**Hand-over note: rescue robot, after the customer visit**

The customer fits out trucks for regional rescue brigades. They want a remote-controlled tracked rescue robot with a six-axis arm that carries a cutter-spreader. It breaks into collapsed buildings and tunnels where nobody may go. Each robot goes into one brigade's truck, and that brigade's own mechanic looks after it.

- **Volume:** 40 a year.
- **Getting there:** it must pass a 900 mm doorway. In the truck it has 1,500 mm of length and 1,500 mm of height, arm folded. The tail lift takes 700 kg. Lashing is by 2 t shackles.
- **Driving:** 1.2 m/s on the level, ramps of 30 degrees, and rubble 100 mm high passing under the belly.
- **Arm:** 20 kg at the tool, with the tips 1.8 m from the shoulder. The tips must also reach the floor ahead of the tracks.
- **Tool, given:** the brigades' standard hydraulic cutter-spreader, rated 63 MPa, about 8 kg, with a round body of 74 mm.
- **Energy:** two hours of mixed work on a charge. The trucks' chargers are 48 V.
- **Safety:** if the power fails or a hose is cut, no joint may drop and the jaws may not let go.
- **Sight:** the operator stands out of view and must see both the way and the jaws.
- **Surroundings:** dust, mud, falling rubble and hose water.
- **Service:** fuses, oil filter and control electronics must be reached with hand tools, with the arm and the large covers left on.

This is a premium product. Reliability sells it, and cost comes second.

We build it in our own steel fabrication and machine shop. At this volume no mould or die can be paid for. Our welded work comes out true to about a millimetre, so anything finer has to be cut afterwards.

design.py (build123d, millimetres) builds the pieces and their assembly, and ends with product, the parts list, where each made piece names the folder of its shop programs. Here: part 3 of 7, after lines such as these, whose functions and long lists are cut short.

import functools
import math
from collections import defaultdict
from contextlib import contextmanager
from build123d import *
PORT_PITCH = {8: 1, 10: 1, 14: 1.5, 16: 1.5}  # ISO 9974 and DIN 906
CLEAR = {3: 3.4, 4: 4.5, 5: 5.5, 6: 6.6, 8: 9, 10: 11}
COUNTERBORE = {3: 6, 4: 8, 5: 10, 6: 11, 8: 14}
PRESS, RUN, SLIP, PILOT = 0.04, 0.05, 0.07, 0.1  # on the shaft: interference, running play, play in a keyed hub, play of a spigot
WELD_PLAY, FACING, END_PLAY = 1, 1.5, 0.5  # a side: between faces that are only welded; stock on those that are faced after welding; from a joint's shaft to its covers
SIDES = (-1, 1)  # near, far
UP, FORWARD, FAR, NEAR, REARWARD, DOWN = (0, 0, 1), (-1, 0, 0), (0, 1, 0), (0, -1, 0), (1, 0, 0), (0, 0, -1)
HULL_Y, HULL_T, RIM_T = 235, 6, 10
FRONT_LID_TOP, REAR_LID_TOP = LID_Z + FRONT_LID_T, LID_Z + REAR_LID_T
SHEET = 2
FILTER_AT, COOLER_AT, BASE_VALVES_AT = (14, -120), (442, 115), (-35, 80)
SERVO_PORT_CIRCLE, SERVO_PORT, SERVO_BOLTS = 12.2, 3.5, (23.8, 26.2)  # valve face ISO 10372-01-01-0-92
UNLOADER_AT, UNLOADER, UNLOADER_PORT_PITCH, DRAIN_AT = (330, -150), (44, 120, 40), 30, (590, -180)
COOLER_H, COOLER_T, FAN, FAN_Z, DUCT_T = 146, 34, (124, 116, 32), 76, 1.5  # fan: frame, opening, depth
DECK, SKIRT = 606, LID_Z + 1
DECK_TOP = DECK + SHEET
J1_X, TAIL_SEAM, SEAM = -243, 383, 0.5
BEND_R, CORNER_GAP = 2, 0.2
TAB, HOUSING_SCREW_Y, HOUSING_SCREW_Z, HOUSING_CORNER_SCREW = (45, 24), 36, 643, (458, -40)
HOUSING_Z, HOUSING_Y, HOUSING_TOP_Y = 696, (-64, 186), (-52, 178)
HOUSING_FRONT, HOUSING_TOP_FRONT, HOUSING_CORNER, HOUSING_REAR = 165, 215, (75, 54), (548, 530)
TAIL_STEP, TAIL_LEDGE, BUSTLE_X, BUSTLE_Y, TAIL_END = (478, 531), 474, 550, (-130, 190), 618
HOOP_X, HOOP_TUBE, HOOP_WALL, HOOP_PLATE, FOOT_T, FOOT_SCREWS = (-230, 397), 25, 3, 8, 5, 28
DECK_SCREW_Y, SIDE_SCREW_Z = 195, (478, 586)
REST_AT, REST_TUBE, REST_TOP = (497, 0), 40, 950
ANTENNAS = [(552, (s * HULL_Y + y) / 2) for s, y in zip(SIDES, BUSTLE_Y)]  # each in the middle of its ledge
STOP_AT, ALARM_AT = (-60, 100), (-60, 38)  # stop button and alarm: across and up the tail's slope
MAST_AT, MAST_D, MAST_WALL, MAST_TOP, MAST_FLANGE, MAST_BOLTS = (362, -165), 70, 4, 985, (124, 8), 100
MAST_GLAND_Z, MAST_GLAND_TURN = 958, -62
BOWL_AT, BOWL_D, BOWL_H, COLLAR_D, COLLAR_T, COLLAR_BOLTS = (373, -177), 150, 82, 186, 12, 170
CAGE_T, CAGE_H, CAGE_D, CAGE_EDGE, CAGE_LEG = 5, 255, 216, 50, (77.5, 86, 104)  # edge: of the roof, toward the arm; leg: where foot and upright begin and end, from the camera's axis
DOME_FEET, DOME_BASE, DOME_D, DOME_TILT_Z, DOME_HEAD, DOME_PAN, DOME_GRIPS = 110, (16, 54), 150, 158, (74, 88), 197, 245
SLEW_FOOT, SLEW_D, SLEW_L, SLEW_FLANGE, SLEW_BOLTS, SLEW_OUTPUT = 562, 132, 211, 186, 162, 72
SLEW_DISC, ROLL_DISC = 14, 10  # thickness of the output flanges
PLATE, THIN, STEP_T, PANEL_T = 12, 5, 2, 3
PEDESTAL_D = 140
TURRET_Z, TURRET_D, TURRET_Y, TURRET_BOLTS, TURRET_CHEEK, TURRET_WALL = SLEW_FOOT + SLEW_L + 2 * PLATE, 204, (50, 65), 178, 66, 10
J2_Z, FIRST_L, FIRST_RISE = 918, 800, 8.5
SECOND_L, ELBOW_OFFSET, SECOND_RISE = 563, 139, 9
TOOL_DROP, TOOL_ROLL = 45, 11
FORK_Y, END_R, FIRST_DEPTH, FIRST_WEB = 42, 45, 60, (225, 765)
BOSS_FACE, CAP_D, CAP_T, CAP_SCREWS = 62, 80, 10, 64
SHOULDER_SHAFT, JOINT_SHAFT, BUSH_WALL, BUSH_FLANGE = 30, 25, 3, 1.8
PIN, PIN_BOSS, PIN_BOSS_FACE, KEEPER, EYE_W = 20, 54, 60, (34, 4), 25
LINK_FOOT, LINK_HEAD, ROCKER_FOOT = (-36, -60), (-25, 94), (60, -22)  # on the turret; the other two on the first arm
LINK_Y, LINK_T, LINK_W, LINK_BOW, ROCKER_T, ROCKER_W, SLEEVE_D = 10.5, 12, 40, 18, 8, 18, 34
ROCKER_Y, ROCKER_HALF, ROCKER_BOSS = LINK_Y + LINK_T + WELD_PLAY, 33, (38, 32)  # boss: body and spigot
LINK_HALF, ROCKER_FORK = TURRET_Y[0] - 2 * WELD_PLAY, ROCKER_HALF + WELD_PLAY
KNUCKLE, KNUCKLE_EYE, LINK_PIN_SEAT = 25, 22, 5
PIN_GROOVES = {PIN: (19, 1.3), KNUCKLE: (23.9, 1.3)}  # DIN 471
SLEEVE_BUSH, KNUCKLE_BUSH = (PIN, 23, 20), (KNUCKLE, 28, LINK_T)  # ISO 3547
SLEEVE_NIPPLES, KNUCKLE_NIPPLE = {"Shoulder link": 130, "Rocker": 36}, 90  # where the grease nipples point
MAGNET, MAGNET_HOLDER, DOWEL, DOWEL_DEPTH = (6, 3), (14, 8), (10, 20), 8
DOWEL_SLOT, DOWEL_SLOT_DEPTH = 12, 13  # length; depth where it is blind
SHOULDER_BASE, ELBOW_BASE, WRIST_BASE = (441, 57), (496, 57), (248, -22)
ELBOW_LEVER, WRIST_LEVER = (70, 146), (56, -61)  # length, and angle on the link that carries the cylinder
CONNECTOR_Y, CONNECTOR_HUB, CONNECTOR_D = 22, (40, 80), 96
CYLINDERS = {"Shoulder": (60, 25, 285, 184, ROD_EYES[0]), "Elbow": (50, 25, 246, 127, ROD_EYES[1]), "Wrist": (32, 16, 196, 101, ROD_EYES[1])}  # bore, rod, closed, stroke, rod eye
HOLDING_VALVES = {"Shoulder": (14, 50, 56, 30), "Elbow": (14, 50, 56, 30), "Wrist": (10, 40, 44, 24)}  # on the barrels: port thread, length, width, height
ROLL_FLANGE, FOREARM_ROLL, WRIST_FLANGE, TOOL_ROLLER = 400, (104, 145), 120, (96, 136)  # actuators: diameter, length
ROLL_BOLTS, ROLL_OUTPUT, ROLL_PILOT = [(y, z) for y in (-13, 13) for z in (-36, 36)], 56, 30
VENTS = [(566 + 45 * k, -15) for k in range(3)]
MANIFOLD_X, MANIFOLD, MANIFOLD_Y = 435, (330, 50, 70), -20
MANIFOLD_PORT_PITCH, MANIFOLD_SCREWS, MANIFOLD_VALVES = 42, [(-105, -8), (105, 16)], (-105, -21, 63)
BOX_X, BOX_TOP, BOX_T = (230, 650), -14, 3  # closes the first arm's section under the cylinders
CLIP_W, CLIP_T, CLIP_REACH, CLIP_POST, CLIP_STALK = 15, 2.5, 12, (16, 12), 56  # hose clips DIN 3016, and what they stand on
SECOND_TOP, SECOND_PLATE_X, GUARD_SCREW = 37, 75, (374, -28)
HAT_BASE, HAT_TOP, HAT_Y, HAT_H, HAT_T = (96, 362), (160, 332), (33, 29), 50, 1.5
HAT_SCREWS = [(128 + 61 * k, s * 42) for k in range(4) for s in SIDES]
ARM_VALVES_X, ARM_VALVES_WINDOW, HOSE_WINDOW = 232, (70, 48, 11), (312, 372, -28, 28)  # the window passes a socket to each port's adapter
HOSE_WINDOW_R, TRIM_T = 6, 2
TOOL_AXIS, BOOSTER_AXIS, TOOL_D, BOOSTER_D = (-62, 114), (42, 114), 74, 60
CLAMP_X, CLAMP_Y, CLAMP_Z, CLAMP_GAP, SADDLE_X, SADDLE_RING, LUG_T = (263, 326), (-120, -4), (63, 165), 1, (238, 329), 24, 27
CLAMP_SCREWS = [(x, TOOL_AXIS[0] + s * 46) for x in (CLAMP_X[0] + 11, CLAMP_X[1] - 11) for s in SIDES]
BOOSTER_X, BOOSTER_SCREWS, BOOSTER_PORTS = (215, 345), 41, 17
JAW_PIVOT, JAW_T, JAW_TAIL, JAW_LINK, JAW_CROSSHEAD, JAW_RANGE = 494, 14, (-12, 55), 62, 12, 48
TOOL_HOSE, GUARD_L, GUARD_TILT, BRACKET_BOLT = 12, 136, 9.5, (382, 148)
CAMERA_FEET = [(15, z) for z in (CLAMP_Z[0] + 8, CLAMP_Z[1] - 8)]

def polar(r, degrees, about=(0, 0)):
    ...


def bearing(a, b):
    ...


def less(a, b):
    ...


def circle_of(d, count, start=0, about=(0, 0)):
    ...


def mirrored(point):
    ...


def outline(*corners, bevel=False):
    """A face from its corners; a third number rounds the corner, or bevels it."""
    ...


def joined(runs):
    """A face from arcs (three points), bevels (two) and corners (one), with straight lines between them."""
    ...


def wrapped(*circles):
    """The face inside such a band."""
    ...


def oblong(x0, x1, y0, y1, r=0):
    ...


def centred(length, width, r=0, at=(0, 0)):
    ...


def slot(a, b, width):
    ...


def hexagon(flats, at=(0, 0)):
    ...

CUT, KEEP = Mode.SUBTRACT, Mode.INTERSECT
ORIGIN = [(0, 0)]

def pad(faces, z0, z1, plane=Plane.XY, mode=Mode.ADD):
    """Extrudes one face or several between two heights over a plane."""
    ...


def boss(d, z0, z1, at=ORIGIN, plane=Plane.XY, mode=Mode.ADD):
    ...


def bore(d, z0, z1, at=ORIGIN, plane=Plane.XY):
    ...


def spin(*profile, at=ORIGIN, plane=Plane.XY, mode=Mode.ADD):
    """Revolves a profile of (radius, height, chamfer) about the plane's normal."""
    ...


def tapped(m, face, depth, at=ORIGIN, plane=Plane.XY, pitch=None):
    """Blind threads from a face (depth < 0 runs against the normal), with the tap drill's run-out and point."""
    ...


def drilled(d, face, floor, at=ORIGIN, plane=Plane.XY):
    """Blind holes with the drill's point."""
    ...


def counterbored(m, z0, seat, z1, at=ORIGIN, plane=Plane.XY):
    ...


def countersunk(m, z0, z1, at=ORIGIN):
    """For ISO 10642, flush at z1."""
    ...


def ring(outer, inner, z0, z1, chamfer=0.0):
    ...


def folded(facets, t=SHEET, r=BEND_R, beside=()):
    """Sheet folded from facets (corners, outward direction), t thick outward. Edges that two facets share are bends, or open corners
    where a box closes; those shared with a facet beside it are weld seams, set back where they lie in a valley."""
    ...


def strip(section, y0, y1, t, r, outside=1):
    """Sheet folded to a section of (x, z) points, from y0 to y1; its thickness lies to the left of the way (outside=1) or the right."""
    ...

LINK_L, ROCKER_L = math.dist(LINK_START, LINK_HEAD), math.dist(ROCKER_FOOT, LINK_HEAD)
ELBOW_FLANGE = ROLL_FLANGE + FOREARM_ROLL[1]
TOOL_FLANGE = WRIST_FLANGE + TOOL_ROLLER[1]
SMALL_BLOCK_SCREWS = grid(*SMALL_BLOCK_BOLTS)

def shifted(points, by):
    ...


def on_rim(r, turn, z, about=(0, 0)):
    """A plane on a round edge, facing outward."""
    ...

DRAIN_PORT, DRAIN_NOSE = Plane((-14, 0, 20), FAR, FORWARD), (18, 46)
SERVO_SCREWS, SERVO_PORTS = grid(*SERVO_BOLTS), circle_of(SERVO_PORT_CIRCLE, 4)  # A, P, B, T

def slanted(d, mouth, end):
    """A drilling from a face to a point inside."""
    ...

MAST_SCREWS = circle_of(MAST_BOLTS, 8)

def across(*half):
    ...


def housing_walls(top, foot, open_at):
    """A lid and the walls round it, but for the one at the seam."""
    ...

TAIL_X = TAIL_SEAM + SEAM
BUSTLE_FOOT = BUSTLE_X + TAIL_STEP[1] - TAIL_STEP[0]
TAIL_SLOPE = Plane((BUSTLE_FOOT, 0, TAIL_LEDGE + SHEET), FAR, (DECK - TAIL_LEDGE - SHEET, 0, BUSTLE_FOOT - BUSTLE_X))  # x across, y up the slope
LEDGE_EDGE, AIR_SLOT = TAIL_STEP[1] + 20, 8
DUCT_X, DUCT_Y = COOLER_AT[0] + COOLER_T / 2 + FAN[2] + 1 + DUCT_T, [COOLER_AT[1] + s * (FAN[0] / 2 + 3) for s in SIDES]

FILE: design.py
def make_tail_deck():
    (y0, y1), step = BUSTLE_Y, TAIL_STEP[0]
    top = [(TAIL_X, -HULL_Y), (step, -HULL_Y), (step, y0), (BUSTLE_X, y0), (BUSTLE_X, y1), (step, y1), (step, HULL_Y), (TAIL_X, HULL_Y)]
    with BuildPart() as part:
        folded([([(*p, DECK) for p in top], UP), ([(BUSTLE_X, y0, DECK), (BUSTLE_X, y1, DECK), (BUSTLE_FOOT, y1, TAIL_LEDGE + SHEET), (BUSTLE_FOOT, y0, TAIL_LEDGE + SHEET)], REARWARD)])
        pad(centred(REST_TUBE + 8, REST_TUBE + 8, 4, REST_AT), DECK, DECK_TOP, mode=CUT)
        pad(oblong(TAIL_X - 10, HOOP_X[1] + TAB[1], *HOUSING_Y, 3), DECK, DECK_TOP, mode=CUT)  # passes the tabs of the tank's housing
        bore(CLEAR[6], DECK, DECK_TOP, [p for p in shifted(MAST_SCREWS, MAST_AT) if p[0] > TAIL_SEAM])
        bore(22.3, 0, SHEET, [STOP_AT, ALARM_AT], TAIL_SLOPE)
        pad([slot((DUCT_Y[0] + 7, 14 * k), (DUCT_Y[1] - 7, 14 * k), AIR_SLOT) for k in range(1, 10)], 0, SHEET, TAIL_SLOPE, CUT)  # cooler outlet
    return part.part


def make_tail_ledge():
    with BuildPart() as part:
        strip([(TAIL_STEP[0], DECK), (TAIL_STEP[1], TAIL_LEDGE), (TAIL_END, TAIL_LEDGE), (TAIL_END, SKIRT)], -HULL_Y, HULL_Y, SHEET, BEND_R)
        pad(oblong(TAIL_X, LEDGE_EDGE, *BUSTLE_Y), TAIL_LEDGE - 1, DECK + 5, mode=CUT)
        bore(12.5, TAIL_LEDGE, TAIL_LEDGE + SHEET, ANTENNAS)
        pad([slot((y, 394), (y, 456), AIR_SLOT) for y in range(-154, 225, 14) if not DUCT_Y[0] - AIR_SLOT < y < DUCT_Y[1] + AIR_SLOT], TAIL_END, TAIL_END + SHEET, Plane.YZ, CUT)  # air inlet
        pad(slot((DRAIN_AT[1], SKIRT), (DRAIN_AT[1], REAR_LID_TOP + DRAIN_PORT.origin.Z), DRAIN_NOSE[0] + 6), TAIL_END, TAIL_END + SHEET, Plane.YZ, CUT)
    return part.part


def make_cooler_duct():
    """Welded into the tail cover, close behind the fan: the warm air leaves by the slope's slots, and can't get back to the cooler."""
    low, high, lip = TAIL_LEDGE - 0.5, TAIL_LEDGE + SHEET + 0.5, LEDGE_EDGE - 1
    foot, top = REAR_LID_TOP + 2, DECK - 0.2
    side = [(DUCT_X, foot), (TAIL_END - 0.2, foot), (TAIL_END - 0.2, low - BEND_R), (TAIL_END - 0.2 - BEND_R, low), (lip, low), (lip, high), (BUSTLE_FOOT - 0.6, high), (BUSTLE_X - 0.6, top), (DUCT_X, top)]
    with BuildPart() as part:
        folded([([(DUCT_X, y, z) for y, z in zip((*DUCT_Y, *DUCT_Y[::-1]), (foot, foot, top, top))], FORWARD), *(([(x, y, z) for x, z in side], (0, s, 0)) for s, y in zip(SIDES, DUCT_Y))], DUCT_T, DUCT_T)
        bore(FAN[1], DUCT_X - DUCT_T, DUCT_X, [(COOLER_AT[1], REAR_LID_TOP + FAN_Z)], Plane.YZ)
    return part.part


def make_bustle_cheek():
    rise = SHEET * math.hypot(1, (TAIL_STEP[1] - TAIL_STEP[0]) / (DECK - TAIL_LEDGE))
    with BuildPart() as part:
        pad(outline((TAIL_STEP[0] + rise + 0.2, DECK), (TAIL_STEP[1] + rise + 1, TAIL_LEDGE + SHEET), (BUSTLE_FOOT, TAIL_LEDGE + SHEET), (BUSTLE_X, DECK)), 0, SHEET)
    return part.part


def make_tail_side():
    with BuildPart() as part:
        pad(outline((TAIL_X, SKIRT), (TAIL_END, SKIRT), (TAIL_END, TAIL_LEDGE), (TAIL_STEP[1], TAIL_LEDGE), (TAIL_STEP[0], DECK), (TAIL_X, DECK)), 0, SHEET)
        bore(CLEAR[5], 0, SHEET, [(HOOP_X[1], z) for z in SIDE_SCREW_Z])
    return part.part


def housing_seats():
    """The screws behind the seam of the two housings, on the inner faces: two in the top and one in each wall."""
    x, share, middle = HOOP_X[1], (HOUSING_SCREW_Z - DECK_TOP) / (HOUSING_Z - DECK_TOP), sum(HOUSING_TOP_Y) / 2
    walls = [Plane((x, foot + (top - foot) * share, HOUSING_SCREW_Z), REARWARD, (0, s * (HOUSING_Z - DECK_TOP), s * (foot - top))) for s, foot, top in zip(SIDES, HOUSING_Y, HOUSING_TOP_Y)]
    return [Plane((x, middle + s * HOUSING_SCREW_Y, HOUSING_Z)) for s in SIDES] + walls

def make_tail_housing():
    (near, far), (top_near, top_far), (foot, top) = HOUSING_Y, HOUSING_TOP_Y, HOUSING_REAR
    with BuildPart() as part:
        housing_walls([(TAIL_X + 1, top_near), (top, top_near), (top, top_far), (TAIL_X + 1, top_far)], [(TAIL_X + 1, near), (foot, near), (foot, far), (TAIL_X + 1, far)], 0)
        pad(centred(REST_TUBE + 2, REST_TUBE + 2, 4, REST_AT), HOUSING_Z, HOUSING_Z + SHEET, mode=CUT)
        for seat in (*housing_seats(), Plane((*HOUSING_CORNER_SCREW, HOUSING_Z))):
            bore(CLEAR[5], 0, SHEET, plane=seat)
    return part.part


def make_antenna():
    with BuildPart() as part:
        spin((0, -12), (6, -12), (6, 0), (17, 0), (17, 40), (13, 75), (13, 120, 2), (4.5, 120), (4.5, 178), (1.6, 182), (1.6, 222), (4.5, 224), (4.5, 274), (1.6, 276),
             (1.6, 510), (4.5, 512), (4.5, 562), (1.4, 564), (1.4, 680), (0, 680))
    return part.part


def make_panel_unit(head, height):
    """Stop button or sounder for a 22.3 mm panel hole."""
    with BuildPart() as part:
        spin((0, -46), (10.5, -46), (10.5, -14), (11, -14), (11, 0), (15, 0), (15, 11), (9, 11), (9, height - 18), (head / 2, height - 18, 1), (head / 2, height, 6), (0, height))
    return part.part


def make_panel_nut(d, height=5):
    with BuildPart() as part:
        pad(hexagon(d + 6), 0, height)
        bore(d, 0, height)
    return part.part


# ---------------------------------------------------------------- Mast and dome camera
COLLAR_SCREWS, DOME_SCREWS = circle_of(COLLAR_BOLTS, 6, 12), circle_of(DOME_FEET, 4)
CAGE_SCREWS = [p for p in COLLAR_SCREWS if p[1] < CAGE_EDGE]  # those away from the arm hold the cage too
MAST_GLAND = Plane((*polar(MAST_D / 2, MAST_GLAND_TURN), MAST_GLAND_Z), UP, (*polar(1, MAST_GLAND_TURN), 0))


def make_mast_flange():
    with BuildPart() as part:
        ring(MAST_FLANGE[0], MAST_D + 0.4, 0, MAST_FLANGE[1])
        bore(CLEAR[6], 0, MAST_FLANGE[1], MAST_SCREWS)
    return part.part


def make_mast():
    with BuildPart() as part:
        ring(MAST_D, MAST_D - 2 * MAST_WALL, DECK_TOP + 3, MAST_TOP)
        bore(16, -10, 0, plane=MAST_GLAND)
    return part.part


def make_mast_bowl():
    r = BOWL_D / 2
    with BuildPart() as part:
        spin((0, 0), (r - 16, 0), (r, 26), (r, BOWL_H, 0.5), (r - 4, BOWL_H, 0.5), (r - 4, 27), (r - 17, 6), (0, 6))
        bore(20, 0, 6, [less(MAST_AT, BOWL_AT)])
    return part.part


def make_collar(lid):
    """The bowl's fluted flange, or the lid on it."""
    with BuildPart() as part:
        boss(COLLAR_D, 0, COLLAR_T)
        bore(60, 0, COLLAR_T, circle_of(COLLAR_D + 48, 6, 42))
        bore(CLEAR[6] if lid else 6, 0, COLLAR_T, COLLAR_SCREWS)
        bore(CLEAR[6] if lid else BOWL_D + 0.4, 0, COLLAR_T, DOME_SCREWS if lid else ORIGIN)
    return part.part


def make_cage_leg():
    """Folded so that it stands edge-on to the camera, beside its screw; y points away from the camera's axis."""
    t, (foot, upright, end) = CAGE_T, CAGE_LEG
    with BuildPart() as part:
        strip([(8, t), (-12, t), (-12, CAGE_H)], foot, end, t, t)
        pad(oblong(-20, 20, 0, upright), 3 * t, CAGE_H, mode=CUT)
        bore(CLEAR[6], 0, t, [(0, COLLAR_BOLTS / 2)])
    return part.part


def make_cage_roof():
    with BuildPart() as part:
        boss(CAGE_D, 0, CAGE_T)
        pad(oblong(-CAGE_D, CAGE_D, -CAGE_D, CAGE_EDGE), 0, CAGE_T, mode=KEEP)
    return part.part


def make_dome_base():
    r, (z0, z1) = DOME_D / 2, DOME_BASE
    with BuildPart() as part:
        boss(20, 0, z0, DOME_SCREWS)
        spin((0, z0), (r, z0, 3), (r, z1 - 6), (r - 2, z1 - 5), (r, z1 - 4), (r, z1), (20, z1), (20, z1 + 20), (0, z1 + 20))
        for turn in range(DOME_GRIPS, DOME_GRIPS + 360, 120):  # finger grips
            with BuildPart(mode=CUT):
                ring(DOME_D + 2, DOME_D - 4, z0, z1)
                pad(slot((-38, z0 + 15), (38, z0 + 15), 14), 0, DOME_D, Plane.YZ.rotated((0, 0, turn)), KEEP)
        tapped(6, 0, 12, DOME_SCREWS)
    return part.part


def make_dome_yoke():
    """The camera looks along x."""
    r, z, (head, width) = DOME_D / 2, DOME_BASE[1] + 0.3, DOME_HEAD
    with BuildPart() as part:
        with BuildSketch(Plane.XZ):
            add(outline((20.1, z), (r, z), (r, z + 4), (r - 2, z + 5), (r, z + 6), (r, DOME_TILT_Z + 68, 62), (0, DOME_TILT_Z + 68), (0, z + 20), (20.1, z + 20)))
        revolve(axis=Axis.Z)
        pad(oblong(-width / 2 - 0.5, width / 2 + 0.5, DOME_TILT_Z - head - 3, 300, 12), -r, r, Plane.YZ, CUT)
        with BuildPart():  # the bead round the foot of the opening
            ring(DOME_D + 2, DOME_D - 4, z, DOME_TILT_Z)
            pad(outline((-63, z + 52), (-63, z + 11, 18), (63, z + 11, 18), (63, z + 52), (53, z + 52), (53, z + 20, 12), (-53, z + 20, 12), (-53, z + 52)), -DOME_D, DOME_D, Plane.YZ, KEEP)
        spin((r - 1, DOME_TILT_Z - 0.6), (r + 1, DOME_TILT_Z - 0.6), (r + 1, DOME_TILT_Z + 0.6), (r - 1, DOME_TILT_Z + 0.6), mode=CUT)  # seam of the two caps
        bore(30.2, -width / 2 - 10, width / 2 + 10, [(0, DOME_TILT_Z)], Plane.XZ)
    return part.part


DOME_WINDOWS = [(0, 20, 50), (-19, 56, 15), (19, 56, 15), (0, 59, 13)]  # across, up, diameter


def make_dome_head():
    r, width = DOME_HEAD
    with BuildPart() as part:
        boss(2 * r, -width / 2, width / 2, plane=Plane.XZ)
        pad(centred(width, 2 * r + 1, 34), -r, r - 6, Plane.YZ, KEEP)
        boss(30, -width / 2 - 9, width / 2 + 9, plane=Plane.XZ)
        for y, z, d in DOME_WINDOWS:
            bore(d, r - 14 if d > 20 else r - 34, r, [(y, z)], Plane.YZ)
        spin((0, r - 10), (DOME_WINDOWS[0][2] / 2, r - 10), (DOME_WINDOWS[0][2] / 2 + 4, r - 6), (0, r - 6), at=[DOME_WINDOWS[0][:2]], plane=Plane.YZ, mode=CUT)  # bezel
        bore(4, r - 12, r, [(0, -24)], Plane.YZ)  # microphone
        for z, floor in ((-30, r - 14), (50, r - 27)):  # screws of the front
            heads = [(s * 34, z) for s in SIDES]
            bore(8, floor, r, heads, Plane.YZ)
            boss(6, floor, floor + 3, heads, Plane.YZ)
            pad([hexagon(2.5, at) for at in heads], floor + 1, floor + 3, Plane.YZ, CUT)
    return part.part


def make_disc(d, t):
    with BuildPart() as part:
        boss(d, 0, t)
    return part.part


# ---------------------------------------------------------------- Pedestal and turret
SLEW_SCREWS, SLEW_OUTPUT_SCREWS = circle_of(SLEW_BOLTS, 8, 22.5), circle_of(SLEW_OUTPUT, 6)
TURRET_SCREWS = [polar(TURRET_BOLTS / 2, end + a) for end in (0, 180) for a in (-28, -9, 9, 28)]
SLEW_DOWELS, ROLL_DOWELS, CASE_DOWELS = circle_of(SLEW_OUTPUT, 2, 90), circle_of(ROLL_OUTPUT, 2), circle_of(66, 2, 90)
ROLL_PORTS, TAIL_MAGNET = (42, 78), 11
SLEW_PORTS = [Plane((SLEW_D / 2 - 1, 0, z), DOWN, REARWARD) for z in (84, 160)]
CAP_HOLES = circle_of(CAP_SCREWS, 4, 45)


def slot_ends(points):
    """The centres of the ends of the second dowel's slot."""
    return [polar(s * (DOWEL_SLOT - DOWEL[0]) / 2, bearing(*points), points[1]) for s in SIDES]


def dowel_seats(points, face, thickness, plane=Plane.XY):
    """A hole for one of an actuator's dowels and a radial slot for the other: both carry torque, whatever their distance."""
    bore(DOWEL[0], face, face + thickness, points[:1], plane)
    pad(slot(*slot_ends(points), DOWEL[0]), face, face + min(thickness, DOWEL_SLOT_DEPTH), plane, CUT)


def make_pedestal():
    with BuildPart() as part:
        ring(PEDESTAL_D, PEDESTAL_D - 10, FRONT_LID_TOP, SLEW_FOOT - PLATE)
    return part.part


def make_pedestal_flange():
    with BuildPart() as part:
        ring(SLEW_FLANGE + 6, 100.3, 0, PLATE)
        bore(10, 0, PLATE, SLEW_SCREWS)
    return part.part


def actuator_room(d, length):
    """The bore in which the helical shaft runs, and the thread for the encoder."""
    spin((0, 12), (d / 3 + 0.1, 12), (d / 3 + 0.1, length - 40), (d / 4 + 0.1, length - 40), (d / 4 + 0.1, length), (0, length), mode=CUT)
    bore(20, -10, 12)


def make_slew_case():
    with BuildPart() as part:
        spin((0, -5), (50, -5, 0.5), (50, 0), (SLEW_FLANGE / 2, 0), (SLEW_FLANGE / 2, 18, 1), (SLEW_D / 2, 18), (SLEW_D / 2, SLEW_L - SLEW_DISC - 0.2, 1), (0, SLEW_L - SLEW_DISC - 0.2))
        actuator_room(SLEW_D, SLEW_L)
        bore(CLEAR[10], 0, 18, SLEW_SCREWS)
        for port in SLEW_PORTS:
            bore(24, 0, 2, plane=port)
            bore(14, -13, 0, plane=port)
        for turn, z in ((172, 86), (172, 182), (262, 74)):  # bleed plugs
            spin((0, -3), (3, -3), (3, -1), (6, -1), (6, 2), (0, 2), plane=Plane((*polar(SLEW_D / 2, turn), z), z_dir=(*polar(1, turn), 0)), mode=CUT)
        with BuildPart():  # rating plate
            ring(SLEW_D + 1.2, SLEW_D - 2, 104, 142)
            pad(outline((0, 0), polar(SLEW_D, 237), polar(SLEW_D, 302)), 0, SLEW_L, mode=KEEP)
    return part.part


def make_actuator_shaft(d, length, screws, m, disc, pins):
    with BuildPart() as part:
        spin((0, 12.2), (d / 3, 12.2), (d / 3, length - 40.2), (d / 4, length - 40.2), (d / 4, length - disc), (d / 2 - 5, length - disc), (d / 2 - 5, length, 1),
             ((ROLL_PILOT - PILOT) / 2, length), ((ROLL_PILOT - PILOT) / 2, length + 4, 0.5), (0, length + 4))
        bore(m, length - disc, length, screws)
        bore(DOWEL[0], length - DOWEL_DEPTH, length, pins)
        bore(MAGNET_HOLDER[0], 0, TAIL_MAGNET + MAGNET_HOLDER[1])
    return part.part


def make_roll_case(d, length):
    with BuildPart() as part:
        spin((0, -4), (20, -4, 0.5), (20, 0), (d / 2, 0, 1), (d / 2, 24), (d / 2 - 1, 25), (d / 2, 26), (d / 2, length - ROLL_DISC - 0.2, 1), (0, length - ROLL_DISC - 0.2))
        actuator_room(d, length)
        bore(8, 0, 11, ROLL_BOLTS)
        bore(DOWEL[0], 0, DOWEL_DEPTH, CASE_DOWELS)
        boss(16, d / 2 - 4, d / 2 + 12, [(0, z) for z in ROLL_PORTS], Plane.YZ)  # banjos
    return part.part


def make_magnet_holder():
    (d, length), pocket = MAGNET_HOLDER, (MAGNET[0] + PILOT) / 2
    with BuildPart() as part:
        spin((0, -length), ((d - PILOT) / 2, -length, 0.5), ((d - PILOT) / 2, 0, 0.3), (pocket, 0), (pocket, -MAGNET[1]), (0, -MAGNET[1]))
    return part.part


def make_shaft_encoder():
    with BuildPart() as part:
        spin((0, -36), (18, -36, 2), (18, 0), (10, 0), (10, 14), (0, 14))
    return part.part


def turret_plate():
    boss(TURRET_D, 0, PLATE)
    pad(centred(2 * TURRET_D, 2 * TURRET_Y[1]), 0, PLATE, mode=KEEP)


def make_slew_plate():
    with BuildPart() as part:
        turret_plate()
        bore(ROLL_PILOT + 0.2, 0, PLATE)
        bore(CLEAR[10], 0, PLATE, SLEW_OUTPUT_SCREWS)
        dowel_seats(SLEW_DOWELS, 0, PLATE)
        bore(8, 0, PLATE, TURRET_SCREWS)
    return part.part


def make_turret_foot():
    with BuildPart() as part:
        turret_plate()
        bore(SLEW_OUTPUT + 20, 0, PLATE)
        bore(CLEAR[8], 0, PLATE, TURRET_SCREWS)
    return part.part


def make_turret_cheek(side):
    """About the shoulder's axis; z points outward. Its bore, its outer face and the bush's seat inside are cut in one setting, after welding."""
    t, foot = TURRET_Y[1] - TURRET_Y[0], TURRET_Z - J2_Z
    with BuildPart() as part:
        pad(wrapped((TURRET_CHEEK, foot, 0), (0, 0, END_R), (-TURRET_CHEEK, foot, 0)), 0, t)
        bore(SHOULDER_SHAFT + 2 * BUSH_WALL, 0, t)
        bore(PIN, 0, t, [LINK_FOOT])
        if side < 0:
            bore(PIN + 7, t - LINK_PIN_SEAT, t, [LINK_FOOT])  # for the pin's head
        tapped(5, t, -9, CAP_HOLES)
    return part.part if side < 0 else mirror(part.part, Plane.YZ)


def make_turret_wall():
    y, notch = TURRET_Y[0], LINK_Y + LINK_T + 3
    with BuildPart() as part:
        pad(outline((-y, 0), (y, 0), (y, 68), (notch, 68, 3), (notch, 32, 10), (-notch, 32, 10), (-notch, 68, 3), (-y, 68)), 0, TURRET_WALL)
    return part.part


def make_joint_cap():
    with BuildPart() as part:
        spin((0, 0), (CAP_D / 2, 0, 0.5), (CAP_D / 2, CAP_T, 1.5), (0, CAP_T))
        countersunk(5, 0, CAP_T, CAP_HOLES)
    return part.part


def make_joint_encoder():
    """Reads the magnet in the end of the joint's shaft."""
    with BuildPart() as part:
        spin((0, 0), (CAP_D / 2, 0), (CAP_D / 2, CAP_T, 1), (25, CAP_T), (25, 78, 4), (0, 78))
        countersunk(5, 0, CAP_T, CAP_HOLES)
    return part.part


def make_joint_shaft(d, half):
    r, end = (d - RUN) / 2, half - END_PLAY
    with BuildPart() as part:
        spin((0, -end), (r, -end, 1), (r, end, 1), (0, end))
        bore(MAGNET_HOLDER[0], end - MAGNET_HOLDER[1], end)
        pad(centred(4, d, at=(d / 2 + 1, 0)), -7, 7, mode=CUT)  # flat for the set screw
    return part.part


def make_joint_bush(d, length):
    with BuildPart() as part:
        spin((d / 2, -BUSH_FLANGE, 0.5), (d / 2 + 7, -BUSH_FLANGE), (d / 2 + 7, 0), (d / 2 + BUSH_WALL, 0), (d / 2 + BUSH_WALL, length, 0.5), (d / 2, length, 0.5))
    return part.part


def make_clevis_pin(grip, ear, d=PIN):
    """Tight in the ear under its head, which bears at z = 0; with a groove for a DIN 471 circlip."""
    r, (groove, gap), end = (d - RUN) / 2, PIN_GROOVES[d], -grip - WELD_PLAY
    with BuildPart() as part:
        spin((0, end - 3), (r, end - 3, 0.5), (r, end - gap), (groove / 2, end - gap), (groove / 2, end), (r, end), (r, -ear), ((d + PRESS) / 2, 0.5 - ear), ((d + PRESS) / 2, 0), (d / 2 + 3, 0), (d / 2 + 3, 2.5, 0.5), (0, 2.5))
    return part.part


LINK_NIPPLE = on_rim(KNUCKLE_EYE + 2, KNUCKLE_NIPPLE, LINK_T / 2, (LINK_L, 0))
SLEEVE_NIPPLE = on_rim(SLEEVE_D / 2, 0, 0)


def make_shoulder_link():
    middle, sweep = LINK_L / 2, (LINK_L**2 / 4 + LINK_BOW**2) / (2 * LINK_BOW)
    turn, centre, half = math.degrees(math.asin(middle / sweep)), (middle, LINK_BOW - sweep), LINK_W / 2
    with BuildPart() as part:
        pad(joined([[Vector(*polar(sweep + s * half, 90 + s * a, centre)) for a in (-turn, 0, turn)] for s in (1, -1)]), 0, LINK_T)
        boss(SLEEVE_D + 18, 0, LINK_T)
        boss(2 * KNUCKLE_EYE + 4, 0, LINK_T, [(LINK_L, 0)])
        bore(SLEEVE_D + 0.2, 0, LINK_T)
        bore(KNUCKLE_BUSH[1], 0, LINK_T, [(LINK_L, 0)])
        bore(6, -14, 0, plane=LINK_NIPPLE)
    return part.part


def make_rocker():
    flank = [(x, -ROCKER_W / 2 - 20, -20) for x in (36, ROCKER_L - 35)]
    with BuildPart() as part:
        pad(wrapped((0, 0, SLEEVE_D / 2 + 7), *flank, (ROCKER_L, 0, KNUCKLE_EYE + 1), *map(mirrored, flank[::-1])), 0, ROCKER_T)
        bore(SLEEVE_D + 0.2, 0, ROCKER_T)
        bore(KNUCKLE, 0, ROCKER_T, [(ROCKER_L, 0)])
    return part.part


def make_sleeve(half):
    """Takes a bush at each end; the room between them is filled with grease."""
    with BuildPart() as part:
        ring(SLEEVE_D, SLEEVE_BUSH[1], -half, half, 0.5)
        bore(6, -10, 0, plane=SLEEVE_NIPPLE)
    return part.part


def make_wrapped_bush(sizes):
    """With its grease hole in the middle."""
    d, outer, length = sizes
    with BuildPart() as part:
        ring(outer, d, -length / 2, length / 2, 0.3)
        bore(4, 0, outer, plane=Plane.YZ)
    return part.part


def make_rocker_boss():
    """Welded into a side plate from within; z is the distance from the arm's middle."""
    body, spigot = (d / 2 for d in ROCKER_BOSS)
    with BuildPart() as part:
        spin((PIN / 2, ROCKER_FORK, 0.5), (body, ROCKER_FORK, 1), (body, FORK_Y), (spigot, FORK_Y), (spigot, FORK_Y + THIN, 0.5), (PIN / 2, FORK_Y + THIN, 0.5))
    return part.part


def cylinder_sizes(name):
    bore_d, rod, closed, stroke, eye = CYLINDERS[name]
    return bore_d / 2, rod / 2, closed, stroke, eye, 16 if name == "Wrist" else 20


def holding_valve(name):
    """The counterbalance valve's end toward the rod, on the barrel; z points along the barrel, y away from it."""
    r, _, _, _, _, eye = cylinder_sizes(name)
    s = -1 if name == "Elbow" else 1
    return Plane((eye + 10 + HOLDING_VALVES[name][1], 0, s * (r + 5)), (0, s, 0), REARWARD)


def holding_ports(name):
    m, _, _, height = HOLDING_VALVES[name]
    return [(s * (m + 2), height - m / 2 - 4) for s in SIDES]


def make_barrel(name):
    """The base pin lies along y at the origin; the rod leaves along x. No hose lies between the oil that holds the load and the counterbalance valve."""
    r, rod, closed, stroke, _, eye = cylinder_sizes(name)
    base, end, valve, (m, length, width, height) = eye + 12, closed - eye - 7, holding_valve(name), HOLDING_VALVES[name]
    banjo = end - 22 - valve.origin.X
    with BuildPart() as part:
        spin((0, eye + 2), (r + 5, eye + 2, 3), (r + 5, end, 2), (rod + 0.05, end), (rod + 0.05, base + stroke + 20), (r, base + stroke + 20), (r, base), (0, base), plane=Plane.YZ)
        pad(wrapped((0, 0, eye), (eye + 3, -eye + 3, 0), (eye + 3, eye - 3, 0)), -EYE_W / 2, EYE_W / 2, Plane.XZ)
        bore(PIN, -EYE_W, EYE_W, plane=Plane.XZ)
        pad(oblong(-width / 2, width / 2, -3, height, 2), -length, 0, valve)
        boss(8, 0, banjo, [(0, 5)], valve)  # steel pipe to the rod's side
        pad(oblong(-8, 8, -3, 12, 2), banjo - 8, banjo + 8, valve)
        bore(m, -m, 0, holding_ports(name), valve)
    return part.part


def make_rod(name):
    """Its pin lies along y at the origin."""
    r, rod, closed, _, width, eye = cylinder_sizes(name)
    piston = eye + 12 - closed
    with BuildPart() as part:
        spin((0, piston), (r - 0.05, piston), (r - 0.05, piston + 20), (rod, piston + 20), (rod, -eye - 6), (min(rod, width / 2 - 1), -eye - 5), (min(rod, width / 2 - 1), -8), (0, -8), plane=Plane.YZ)
        boss(2 * (KNUCKLE_EYE if name == "Shoulder" else eye - 1), -width / 2, width / 2, plane=Plane.XZ)
        bore(KNUCKLE if name == "Shoulder" else PIN, -width, width, plane=Plane.XZ)
    return part.part


# ---------------------------------------------------------------- First arm: x from the shoulder to the elbow
HUB_D, BOSS_SPIGOT, PIN_SHANK = 50, 50, 34
PIN_SEATS = [SHOULDER_BASE, ELBOW_BASE]
WEB_HOLE, WEB_HOLE_AT, WEB_CLIPS, CHEEK_KEEL = 36, (682, -10), [(x, 3) for x in (246, 630)], ((480, 15), (530, -42))  # for hoses; the cheek's lower edge


def vents():
    return [outline((x - 26, z - 18, 3), (x + 2, z - 18, 3), (x + 26, z + 18, 3), (x - 2, z + 18, 3)) for x, z in VENTS]


def make_first_side():
    with BuildPart() as part:
        pad(wrapped((0, 0, END_R), (FIRST_WEB[0], 0, FIRST_DEPTH), (FIRST_WEB[1], 0, FIRST_DEPTH), (FIRST_L, 0, END_R), (700, 0, FIRST_DEPTH), (FIRST_WEB[0], 0, FIRST_DEPTH)), 0, THIN)
        pad(vents(), 0, THIN, mode=CUT)
        pad(slot(*PIN_SEATS, PIN_BOSS + 1), 0, THIN, mode=CUT)
        bore(HUB_D + 0.3, 0, THIN)
        bore(BOSS_SPIGOT + 0.3, 0, THIN, [(FIRST_L, 0)])
        bore(ROCKER_BOSS[1] + 0.3, 0, THIN, [ROCKER_FOOT])
    return part.part


def first_overlay(t, *lower_edge):
    top = FIRST_DEPTH - 1
    pad(outline(*lower_edge, (lower_edge[-1][0], top, 4), (FIRST_WEB[0], top)), 0, t)
    pad(vents(), 0, t, mode=CUT)
    pad(slot(*PIN_SEATS, PIN_BOSS + 1), 0, t, mode=CUT)


def make_first_step():
    """Borders the panel, and runs out toward the shoulder."""
    with BuildPart() as part:
        first_overlay(STEP_T, (56, 47, 3), (56, 17, 6), (99, -6, 20), (208, -8, 6), (271, -45, 6), (699, -45, 4))
    return part.part


def make_first_panel():
    with BuildPart() as part:
        first_overlay(PANEL_T, (138, 51), (280, -32, 6), (520, -32, 6), (540, -40, 6), (695, -40, 4))
    return part.part


def make_first_cheek():
    """Stands inside the side plate and carries the cylinders' pins."""
    with BuildPart() as part:
        pad(outline((162, 35, 4), (*CHEEK_KEEL[0], 20), (*CHEEK_KEEL[1], 6), (692, -42, 6), (692, 80, 4), (644, 80, 4), (596, 117, 4), (349, 116, 4), (323, 85, 4), (180, 84, 4), (162, 62, 4)), 0, THIN)
        bore(PIN_SHANK + 0.3, 0, THIN, PIN_SEATS)
    return part.part


def make_first_web():
    with BuildPart() as part:
        pad(oblong(*FIRST_WEB, -FORK_Y, FORK_Y), 0, THIN)
        bore(CLEAR[8], 0, THIN, shifted(MANIFOLD_SCREWS, (MANIFOLD_X, MANIFOLD_Y)))
        bore(WEB_HOLE, 0, THIN, [WEB_HOLE_AT])
        bore(6, 0, THIN, WEB_CLIPS)
    return part.part


def make_first_box():
    """With the web and the side plates it makes a closed box, which takes the slew's torque when the arm stands upright."""
    floor, top = THIN - FIRST_DEPTH + BOX_T, BOX_TOP - BOX_T
    (x0, x1), rise = BOX_X, top - floor
    with BuildPart() as part:
        strip([(x0, THIN - FIRST_DEPTH), (x0 + rise, top), (x1 - rise, top), (x1, THIN - FIRST_DEPTH)], -FORK_Y, FORK_Y, BOX_T, BOX_T)
        pad([centred(2 * (x1 - 500), 2 * THIN, at=(x1, s * FORK_Y)) for s in SIDES], -FIRST_DEPTH, 0, mode=CUT)  # the cheeks stand in these
        bore(COUNTERBORE[8], top, BOX_TOP, shifted(MANIFOLD_SCREWS, (MANIFOLD_X, MANIFOLD_Y)))
        pad(centred(16, 20, 4, (0, 0)), 0, BOX_T, Plane((x0, 0, THIN - FIRST_DEPTH), FAR, (-(top - THIN + FIRST_DEPTH), 0, rise)), CUT)  # drain
    return part.part


def make_hose_clip(d):
    """A rubber-lined band round a bundle that runs along x; its two ends lie under one screw."""
    centre = (CLIP_REACH + d / 2, CLIP_T + d / 2)
    with BuildPart() as part:
        pad(outline((-CLIP_W / 2, centre[0]), (-CLIP_W / 2, -8, 6), (CLIP_W / 2, -8, 6), (CLIP_W / 2, centre[0])), 0, 2)
        boss(d + 2 * CLIP_T, -CLIP_W / 2, CLIP_W / 2, [centre], Plane.YZ)
        bore(d, -CLIP_W, CLIP_W, [centre], Plane.YZ)
        bore(CLEAR[6], 0, 2)
    return part.part


def make_hose_clamp(d):
    """A rubber-lined band in two halves, on a stud that lies behind the bundle."""
    centre = (0, CLIP_T + d / 2)
    with BuildPart() as part:
        boss(d + 2 * CLIP_T, -CLIP_W / 2, CLIP_W / 2, [centre], Plane.YZ)
        pad(centred(8, 5, 1, (-d / 2 - CLIP_T - 2, centre[1])), -CLIP_W / 2, CLIP_W / 2, Plane.YZ)  # the lugs that close it
        bore(d, -CLIP_W, CLIP_W, [centre], Plane.YZ)
        spin((0, -8), (3, -8, 0.5), (3, 0), (5, 0), (5, 2), (0, 2))
    return part.part


def make_clip_post(length):
    r = CLIP_POST[0] / 2
    with BuildPart() as part:
        spin((0, 0), (r, 0, 0.5), (r, length, 0.5), (0, length))
        if length > CLIP_POST[1]:
            tapped(6, length, -CLIP_POST[1])
        else:
            bore(6, 0, length)
    return part.part


def make_shoulder_hub():
    y, r = FORK_Y, HUB_D / 2
    half = [(r, y - 9), (END_R - 1, y - 9), (END_R - 1, y), (r, y), (r, TURRET_Y[0] - 2, 0.5), (SHOULDER_SHAFT / 2, TURRET_Y[0] - 2, 0.5)]
    with BuildPart() as part:
        spin(*[(a, -z, *c) for a, z, *c in half[::-1]], *half)
        bore(8, 0, r, plane=Plane.YZ)
    return part.part


def make_fork_boss():
    """Welded on a side plate; it takes the joint's bush and the cap or encoder. Its bore and both faces are cut in one setting, after welding."""
    face, r = BOSS_FACE - FORK_Y, JOINT_SHAFT / 2 + BUSH_WALL
    with BuildPart() as part:
        spin((r, 0, 0.5), (BOSS_SPIGOT / 2, 0, 0.5), (BOSS_SPIGOT / 2, THIN), (END_R - 1, THIN), (END_R - 1, face, 1), (r, face, 0.5))
        tapped(5, face, -9, CAP_HOLES)
    return part.part


def make_pin_boss():
    """z is the distance from the arm's middle."""
    with BuildPart() as part:
        spin((PIN / 2, EYE_W / 2 + WELD_PLAY, 0.5), (PIN_SHANK / 2, EYE_W / 2 + WELD_PLAY, 1), (PIN_SHANK / 2, FORK_Y), (PIN_BOSS / 2, FORK_Y), (PIN_BOSS / 2, PIN_BOSS_FACE, 2.5),
             (KEEPER[0] / 2 + 0.5, PIN_BOSS_FACE, 0.5), (KEEPER[0] / 2 + 0.5, PIN_BOSS_FACE - KEEPER[1]), (PIN / 2, PIN_BOSS_FACE - KEEPER[1], 0.5))
    return part.part


def make_base_pin():
    half = PIN_BOSS_FACE - KEEPER[1]
    with BuildPart() as part:
        spin((0, -half), ((PIN - RUN) / 2, -half, 1), ((PIN - RUN) / 2, half, 1), (0, half))
        for s in SIDES:
            tapped(6, s * half, -s * 14)
    return part.part


def make_keeper():
    with BuildPart() as part:
        boss(KEEPER[0], 0, KEEPER[1])
        countersunk(6, 0, KEEPER[1])
        bore(4, 0, KEEPER[1], circle_of(23, 4, 20))
    return part.part


MANIFOLD_RISER, MANIFOLD_VALVE_Z = -11, -35
MANIFOLD_PORTS = [(20 - MANIFOLD[0] / 2, 12), *(((k - 3) * MANIFOLD_PORT_PITCH, MANIFOLD_RISER) for k in range(7))]
MANIFOLD_BLEEDS = [(x, -14) for x, _ in MANIFOLD_PORTS[1:]]
MANIFOLD_GALLERIES = [(4, MANIFOLD_VALVE_Z - s * 12) for s in SIDES]  # pressure and return
MANIFOLD_PLUG = Plane((MANIFOLD_PORTS[-1][0], MANIFOLD[1] / 2, MANIFOLD_GALLERIES[1][1]), FORWARD, FAR)
VALVE_FACES = [Plane((x, MANIFOLD[1] / 2, MANIFOLD_VALVE_Z), FORWARD, FAR) for x in MANIFOLD_VALVES]


def make_arm_manifold():
    """Its top lies at z = 0. Each work port rises past a drilling from its valve to a bleed valve; the outer two ports tap the return gallery."""
    (length, width, height), y, r = MANIFOLD, MANIFOLD_RISER, SERVO_PORT_CIRCLE / 2
    with BuildPart() as part:
        pad(centred(length, width), -height, 0)
        bore(14.5, -length / 2, length / 2, MANIFOLD_GALLERIES, Plane.YZ)
        for s in SIDES:
            bore(16, s * length / 2, s * (length / 2 - 13), MANIFOLD_GALLERIES, Plane.YZ)
        tapped(14, -height, 13, MANIFOLD_PORTS)
        drilled(6, -height, -11, MANIFOLD_PORTS[1:])
        drilled(9, -height, MANIFOLD_GALLERIES[1][1], MANIFOLD_PORTS[:1])
        drilled(6, 0, y - width / 2, plane=MANIFOLD_PLUG)
        tapped(10, 0, -9.5, plane=MANIFOLD_PLUG, pitch=PORT_PITCH[10])
        for x, face in zip(MANIFOLD_VALVES, VALVE_FACES):
            drilled(SERVO_PORT, 0, MANIFOLD_GALLERIES[0][0] - width / 2, SERVO_PORTS[1::2], face)
            for s in SIDES:
                slanted(SERVO_PORT, (x + s * r, width / 2, MANIFOLD_VALVE_Z), (x + s * MANIFOLD_PORT_PITCH / 2, y, MANIFOLD_VALVE_Z))
            tapped(4, 0, -9, SERVO_SCREWS, face)
        bore(2.5, -y, width / 2, MANIFOLD_BLEEDS, Plane.XZ)
        tapped(5, width / 2, -8.2, MANIFOLD_BLEEDS, Plane.XZ)
        tapped(8, 0, -13, MANIFOLD_SCREWS)
    return part.part


def make_bleed_valve():
    with BuildPart() as part:
        boss(5, -7, 8)
        pad(hexagon(8), 0, 3)
        pad(oblong(-2, 2, -16, 4, 1.5), 8, 11)
    return part.part


# ---------------------------------------------------------------- Elbow and wrist connectors, each about its joint's axis
ELBOW_FACE = ELBOW_FLANGE + PLATE - SECOND_L


def connector_cheek(lever, *circles):
    pad(wrapped(*circles), 0, PLATE)
    bore(CONNECTOR_HUB[0] + 0.3, 0, PLATE)
    bore(PIN, 0, PLATE, [lever])


def make_elbow_cheek():
    lever, z = polar(ELBOW_LEVER[0], ELBOW_LEVER[1] + FIRST_RISE + SECOND_RISE), ELBOW_OFFSET
    with BuildPart() as part:
        connector_cheek(lever, (0, 0, 38), (24, z + 14, 20), (ELBOW_FACE, z + 34, 0), (ELBOW_FACE, z - 50, 0), (ELBOW_FACE - 40, z - 66, -20), (*lever, 19))
    return part.part


WRIST_TURN = 180 - TOOL_DROP - SECOND_RISE  # from the second arm's x to the tool's


def make_wrist_cheek():
    lever, face = polar(WRIST_LEVER[0], WRIST_LEVER[1] + WRIST_TURN), WRIST_FLANGE - PLATE
    with BuildPart() as part:
        connector_cheek(lever, (0, 0, 35), (face, -34, 0), (face, 34, 0), (*lever, 17))
    return part.part


def make_connector_hub():
    d, length = CONNECTOR_HUB
    with BuildPart() as part:
        ring(d, JOINT_SHAFT, -length / 2, length / 2, 0.5)
        bore(8, 0, d, plane=Plane.YZ)
    return part.part


def make_connector_flange():
    with BuildPart() as part:
        ring(CONNECTOR_D, 40.3, 0, PLATE)
        bore(CLEAR[8], 0, PLATE, ROLL_BOLTS)
        dowel_seats(CASE_DOWELS, 0, PLATE)
    return part.part


# ---------------------------------------------------------------- Second arm: x from the wrist back to the elbow
SECOND_END = ROLL_FLANGE - PLATE
ROLL_SCREWS = circle_of(ROLL_OUTPUT, 6, 30)


def make_second_side():
    with BuildPart() as part:
        pad(wrapped((0, 0, END_R), (85, -82, -60), (SECOND_END, -22, 0), (SECOND_END, SECOND_TOP, 0), (50, SECOND_TOP + 60, -60)), 0, THIN)
        bore(PIN_BOSS + 1, 0, THIN, [WRIST_BASE])
        bore(BOSS_SPIGOT + 0.3, 0, THIN)
    return part.part


def make_second_panel():
    with BuildPart() as part:
        pad(outline((66, -20, 3), (SECOND_END - 5, -20, 3), (SECOND_END - 5, 35, 3), (326, 26, 20), (177, 26, 20), (69, 35, 3)), 0, PANEL_T)
        bore(PIN_BOSS + 1, 0, PANEL_T, [WRIST_BASE])
    return part.part


def make_second_guard():
    with BuildPart() as part:
        pad(outline((120, 0, 3), (120, -38, 4), (156, -66, 4), (286, -63, 4), (327, -41, 4), (SECOND_END - 2, -35, 3), (SECOND_END - 2, 8, 3), (200, 8, 20)), 0, THIN)
        bore(PIN_SHANK + 0.3, 0, THIN, [WRIST_BASE])
        bore(4, 0, THIN, [GUARD_SCREW])
    return part.part

def make_second_top():
    with BuildPart() as part:
        pad(oblong(SECOND_PLATE_X, SECOND_END, -FORK_Y - THIN, FORK_Y + THIN), 0, THIN)
        bore(4, 0, THIN, HAT_SCREWS + shifted(SMALL_BLOCK_SCREWS, (ARM_VALVES_X, 0)))
        pad([centred(*ARM_VALVES_WINDOW, (ARM_VALVES_X, 0)), oblong(*HOSE_WINDOW, HOSE_WINDOW_R)], 0, THIN, mode=CUT)
    return part.part


def make_window_trim():
    """A rubber channel on the edge of the hoses' window."""
    def window(grown):
        return oblong(*(edge + s * grown for edge, s in zip(HOSE_WINDOW, SIDES * 2)), HOSE_WINDOW_R + grown)

    with BuildPart() as part:
        pad(window(0), 0, THIN)
        for z in (-TRIM_T, THIN):
            pad(window(2 * TRIM_T), z, z + TRIM_T)
        pad(window(-TRIM_T), -TRIM_T, THIN + TRIM_T, mode=CUT)
    return part.part


def make_second_flange():
    with BuildPart() as part:
        pad(centred(2 * (FORK_Y + THIN) + 6, 100, 22), 0, PLATE)
        bore(ROLL_PILOT + 0.2, 0, PLATE)
        bore(CLEAR[8], 0, PLATE, ROLL_SCREWS)
        dowel_seats(ROLL_DOWELS, 0, PLATE)
    return part.part


def make_hat():
    (a, b), (c, d), (foot, top), t = HAT_BASE, HAT_TOP, HAT_Y, HAT_T
    walls = [([(a, s * foot, 0), (c, s * top, HAT_H), (d, s * top, HAT_H), (b, s * foot, 0)], (0, s, 0)) for s in SIDES]
    brims = [([(a, s * foot, 0), (b, s * foot, 0), (b, s * (FORK_Y + THIN), 0), (a, s * (FORK_Y + THIN), 0)], UP) for s in SIDES]
    with BuildPart() as part:
        folded([(across((c, top, HAT_H), (d, top, HAT_H)), UP), *walls, *brims, (across((a, foot, 0), (c, top, HAT_H)), FORWARD)], t, t)
        bore(CLEAR[4], 0, t, HAT_SCREWS)
    return part.part


# ---------------------------------------------------------------- Third arm and tool
BOOSTER_RINGS = (SADDLE_X[0] + SADDLE_RING / 2, SADDLE_X[1] - SADDLE_RING / 2)
BOOSTER_BOLTS = [(x, BOOSTER_AXIS[1] + s * BOOSTER_SCREWS) for x in BOOSTER_RINGS for s in SIDES]


def make_third_arm():
    (y0, y1), (z0, z1), split, corner = CLAMP_Y, CLAMP_Z, BOOSTER_AXIS[0] - CLAMP_GAP, 10.5
    with BuildPart() as part:
        pad(outline((y0, z0, 12), (y1, z0), (y1, TOOL_AXIS[1] - CLAMP_GAP), (y0, TOOL_AXIS[1] - CLAMP_GAP), bevel=True), *CLAMP_X, Plane.YZ)
        pad(oblong(y1, split, z0, z1), *SADDLE_X, Plane.YZ)
        pad(wrapped((0, 0, split), (split, z0, 0), (-split - 12, z0, 0), (-split - 12, z0 - 12, -12)), TOOL_FLANGE, TOOL_FLANGE + LUG_T, Plane.YZ)
        pad(outline((SADDLE_X[0] + SADDLE_RING, z0, 5.5), (SADDLE_X[1] - SADDLE_RING, z0), (SADDLE_X[1] - SADDLE_RING, z1), (SADDLE_X[0] + SADDLE_RING, z1)), -8, -2 * split, Plane.XZ, CUT)
        pad(oblong(y1 - corner, y1, z0, z0 + corner), TOOL_FLANGE, CLAMP_X[0], Plane.YZ)  # the cutter's radius between lug and saddle
        bore(2 * corner, TOOL_FLANGE, CLAMP_X[0], [(y1 - corner, z0 + corner)], Plane.YZ)
        bore(TOOL_D, *SADDLE_X, [TOOL_AXIS], Plane.YZ)
        bore(BOOSTER_D, *SADDLE_X, [BOOSTER_AXIS], Plane.YZ)
        bore(ROLL_PILOT, *SADDLE_X, plane=Plane.YZ)
        bore(CLEAR[8], *SADDLE_X, ROLL_SCREWS, Plane.YZ)
        dowel_seats(ROLL_DOWELS, TOOL_FLANGE, LUG_T, Plane.YZ)
        tapped(8, TOOL_AXIS[1] - CLAMP_GAP, -19, CLAMP_SCREWS)
        tapped(6, -split, 12, BOOSTER_BOLTS, Plane.XZ)
        tapped(5, SADDLE_X[1], -11, CAMERA_FEET, Plane.YZ)
    return part.part


def make_tool_clamp():
    z = TOOL_AXIS[1] + CLAMP_GAP
    with BuildPart() as part:
        pad(oblong(*CLAMP_X, CLAMP_Y[0], CLAMP_Y[1] - 0.5), z, CLAMP_Z[1])
        bore(TOOL_D, *CLAMP_X, [TOOL_AXIS], Plane.YZ)
        counterbored(8, z, CLAMP_Z[1] - 12, CLAMP_Z[1], CLAMP_SCREWS)
    return part.part


def make_booster_clamp():
    """About the intensifier's axis, which is z."""
    half = (CLAMP_Z[1] - CLAMP_Z[0]) / 2
    with BuildPart() as part:
        pad(outline((CLAMP_GAP, -half), (26, -half), (26, -33, 7.5), (41, -18), (41, 18), (26, 33, 7.5), (26, half), (CLAMP_GAP, half)), -SADDLE_RING / 2, SADDLE_RING / 2)
        bore(BOOSTER_D, -SADDLE_RING, SADDLE_RING)
        counterbored(6, 0, 19, 26, [(s * BOOSTER_SCREWS, 0) for s in SIDES], Plane.YZ)
    return part.part


BOOSTER_HOLES = [(0, s * BOOSTER_PORTS) for s in SIDES]


def make_booster():
    (a, b), r = BOOSTER_X, BOOSTER_D / 2
    with BuildPart() as part:
        spin((0, a), (r, a, 1), (r, b - 13), (r - 1, b - 12), (r, b - 11), (r, b, 1), (0, b), plane=Plane.YZ)
        bore(14, a, a + 13, BOOSTER_HOLES, Plane.YZ)
        bore(14, b - 13, b, BOOSTER_HOLES, Plane.YZ)
        for x, turn in ((276, 38), (288, -10)):  # plugs of its cross drillings
            bore(5, r - 3, r, plane=Plane((x, 0, 0), z_dir=(0, *polar(1, turn))))
    return part.part


GUARD_AXIS = Pos(0, 0, 38) * Rot(GUARD_TILT, 0, 0)  # on its hose end


def make_hose_guard():
    """Ribbed rubber, pushed over the ferrule; it keeps the hose from kinking and from spraying."""
    ribs = [corner for z in range(0, GUARD_L - 16, 17) for corner in ((12, z - 6), (14, z), (14, z + 5))]
    with BuildPart() as part:
        spin((TOOL_HOSE / 2, -6), *ribs, (12, GUARD_L - 8), (9, GUARD_L - 6), (TOOL_HOSE / 2, GUARD_L - 6), plane=Plane(GUARD_AXIS))
        bore(15.5, 0, 3.4 * 14)  # stretched over the 16 mm ferrule
    return part.part


TOOL_END, TOOL_PORTS = 70, [(0, s * 11) for s in SIDES]


def make_tool_body():
    """Grip, valve head, cylinder and the yoke for the blades, along x."""
    r, front = TOOL_D / 2, JAW_PIVOT - 128
    with BuildPart() as part:
        spin((0, TOOL_END), (33, TOOL_END, 3), (33, 78), (28, 88), (28, 172), (36, 180), (36, 188), (41, 192), (41, 234, 3), (r, 237), (r, front - 20), (r - 2, front - 20), (r - 2, front - 14), (r, front - 14), (r, front, 2), (12.05, front), (12.05, front - 22), (28, front - 22), (28, 249), (0, 249), plane=Plane.YZ)
        pad([Rot(0, 0, 45 * k) * centred(4, 3, at=(29.5, 0)) for k in range(8)], 92, 168, Plane.YZ, CUT)  # flutes of the grip
        bore(48, TOOL_END, TOOL_END + 16, plane=Plane.YZ)
        boss(17, TOOL_END + 1, TOOL_END + 16, TOOL_PORTS, Plane.YZ)  # the ferrules of its two tail hoses
        bore(TOOL_HOSE, TOOL_END, TOOL_END + 14, TOOL_PORTS, Plane.YZ)
        boss(26, 20, 46, [(212, 14)], Plane.XZ.offset(-66))  # relief valve
        pad(centred(36, 44, 4, (213, 0)), 20, 48, Plane.XZ)  # check valves that lock the oil in the cylinder
        for s in SIDES:
            pad(wrapped((front - 1, 22, 0), (front - 1, -22, 0), (JAW_PIVOT, 0, 24)), s * (JAW_T + 0.3), s * (JAW_T + 13), Plane.XZ)
        spin((0, -JAW_T - 24), (16, -JAW_T - 24, 4), (16, -JAW_T - 1), (10, -JAW_T - 1), (10, JAW_T + 1), (16, JAW_T + 1), (16, JAW_T + 24, 4), (0, JAW_T + 24), at=[(JAW_PIVOT, 0)], plane=Plane.XZ)
    return part.part
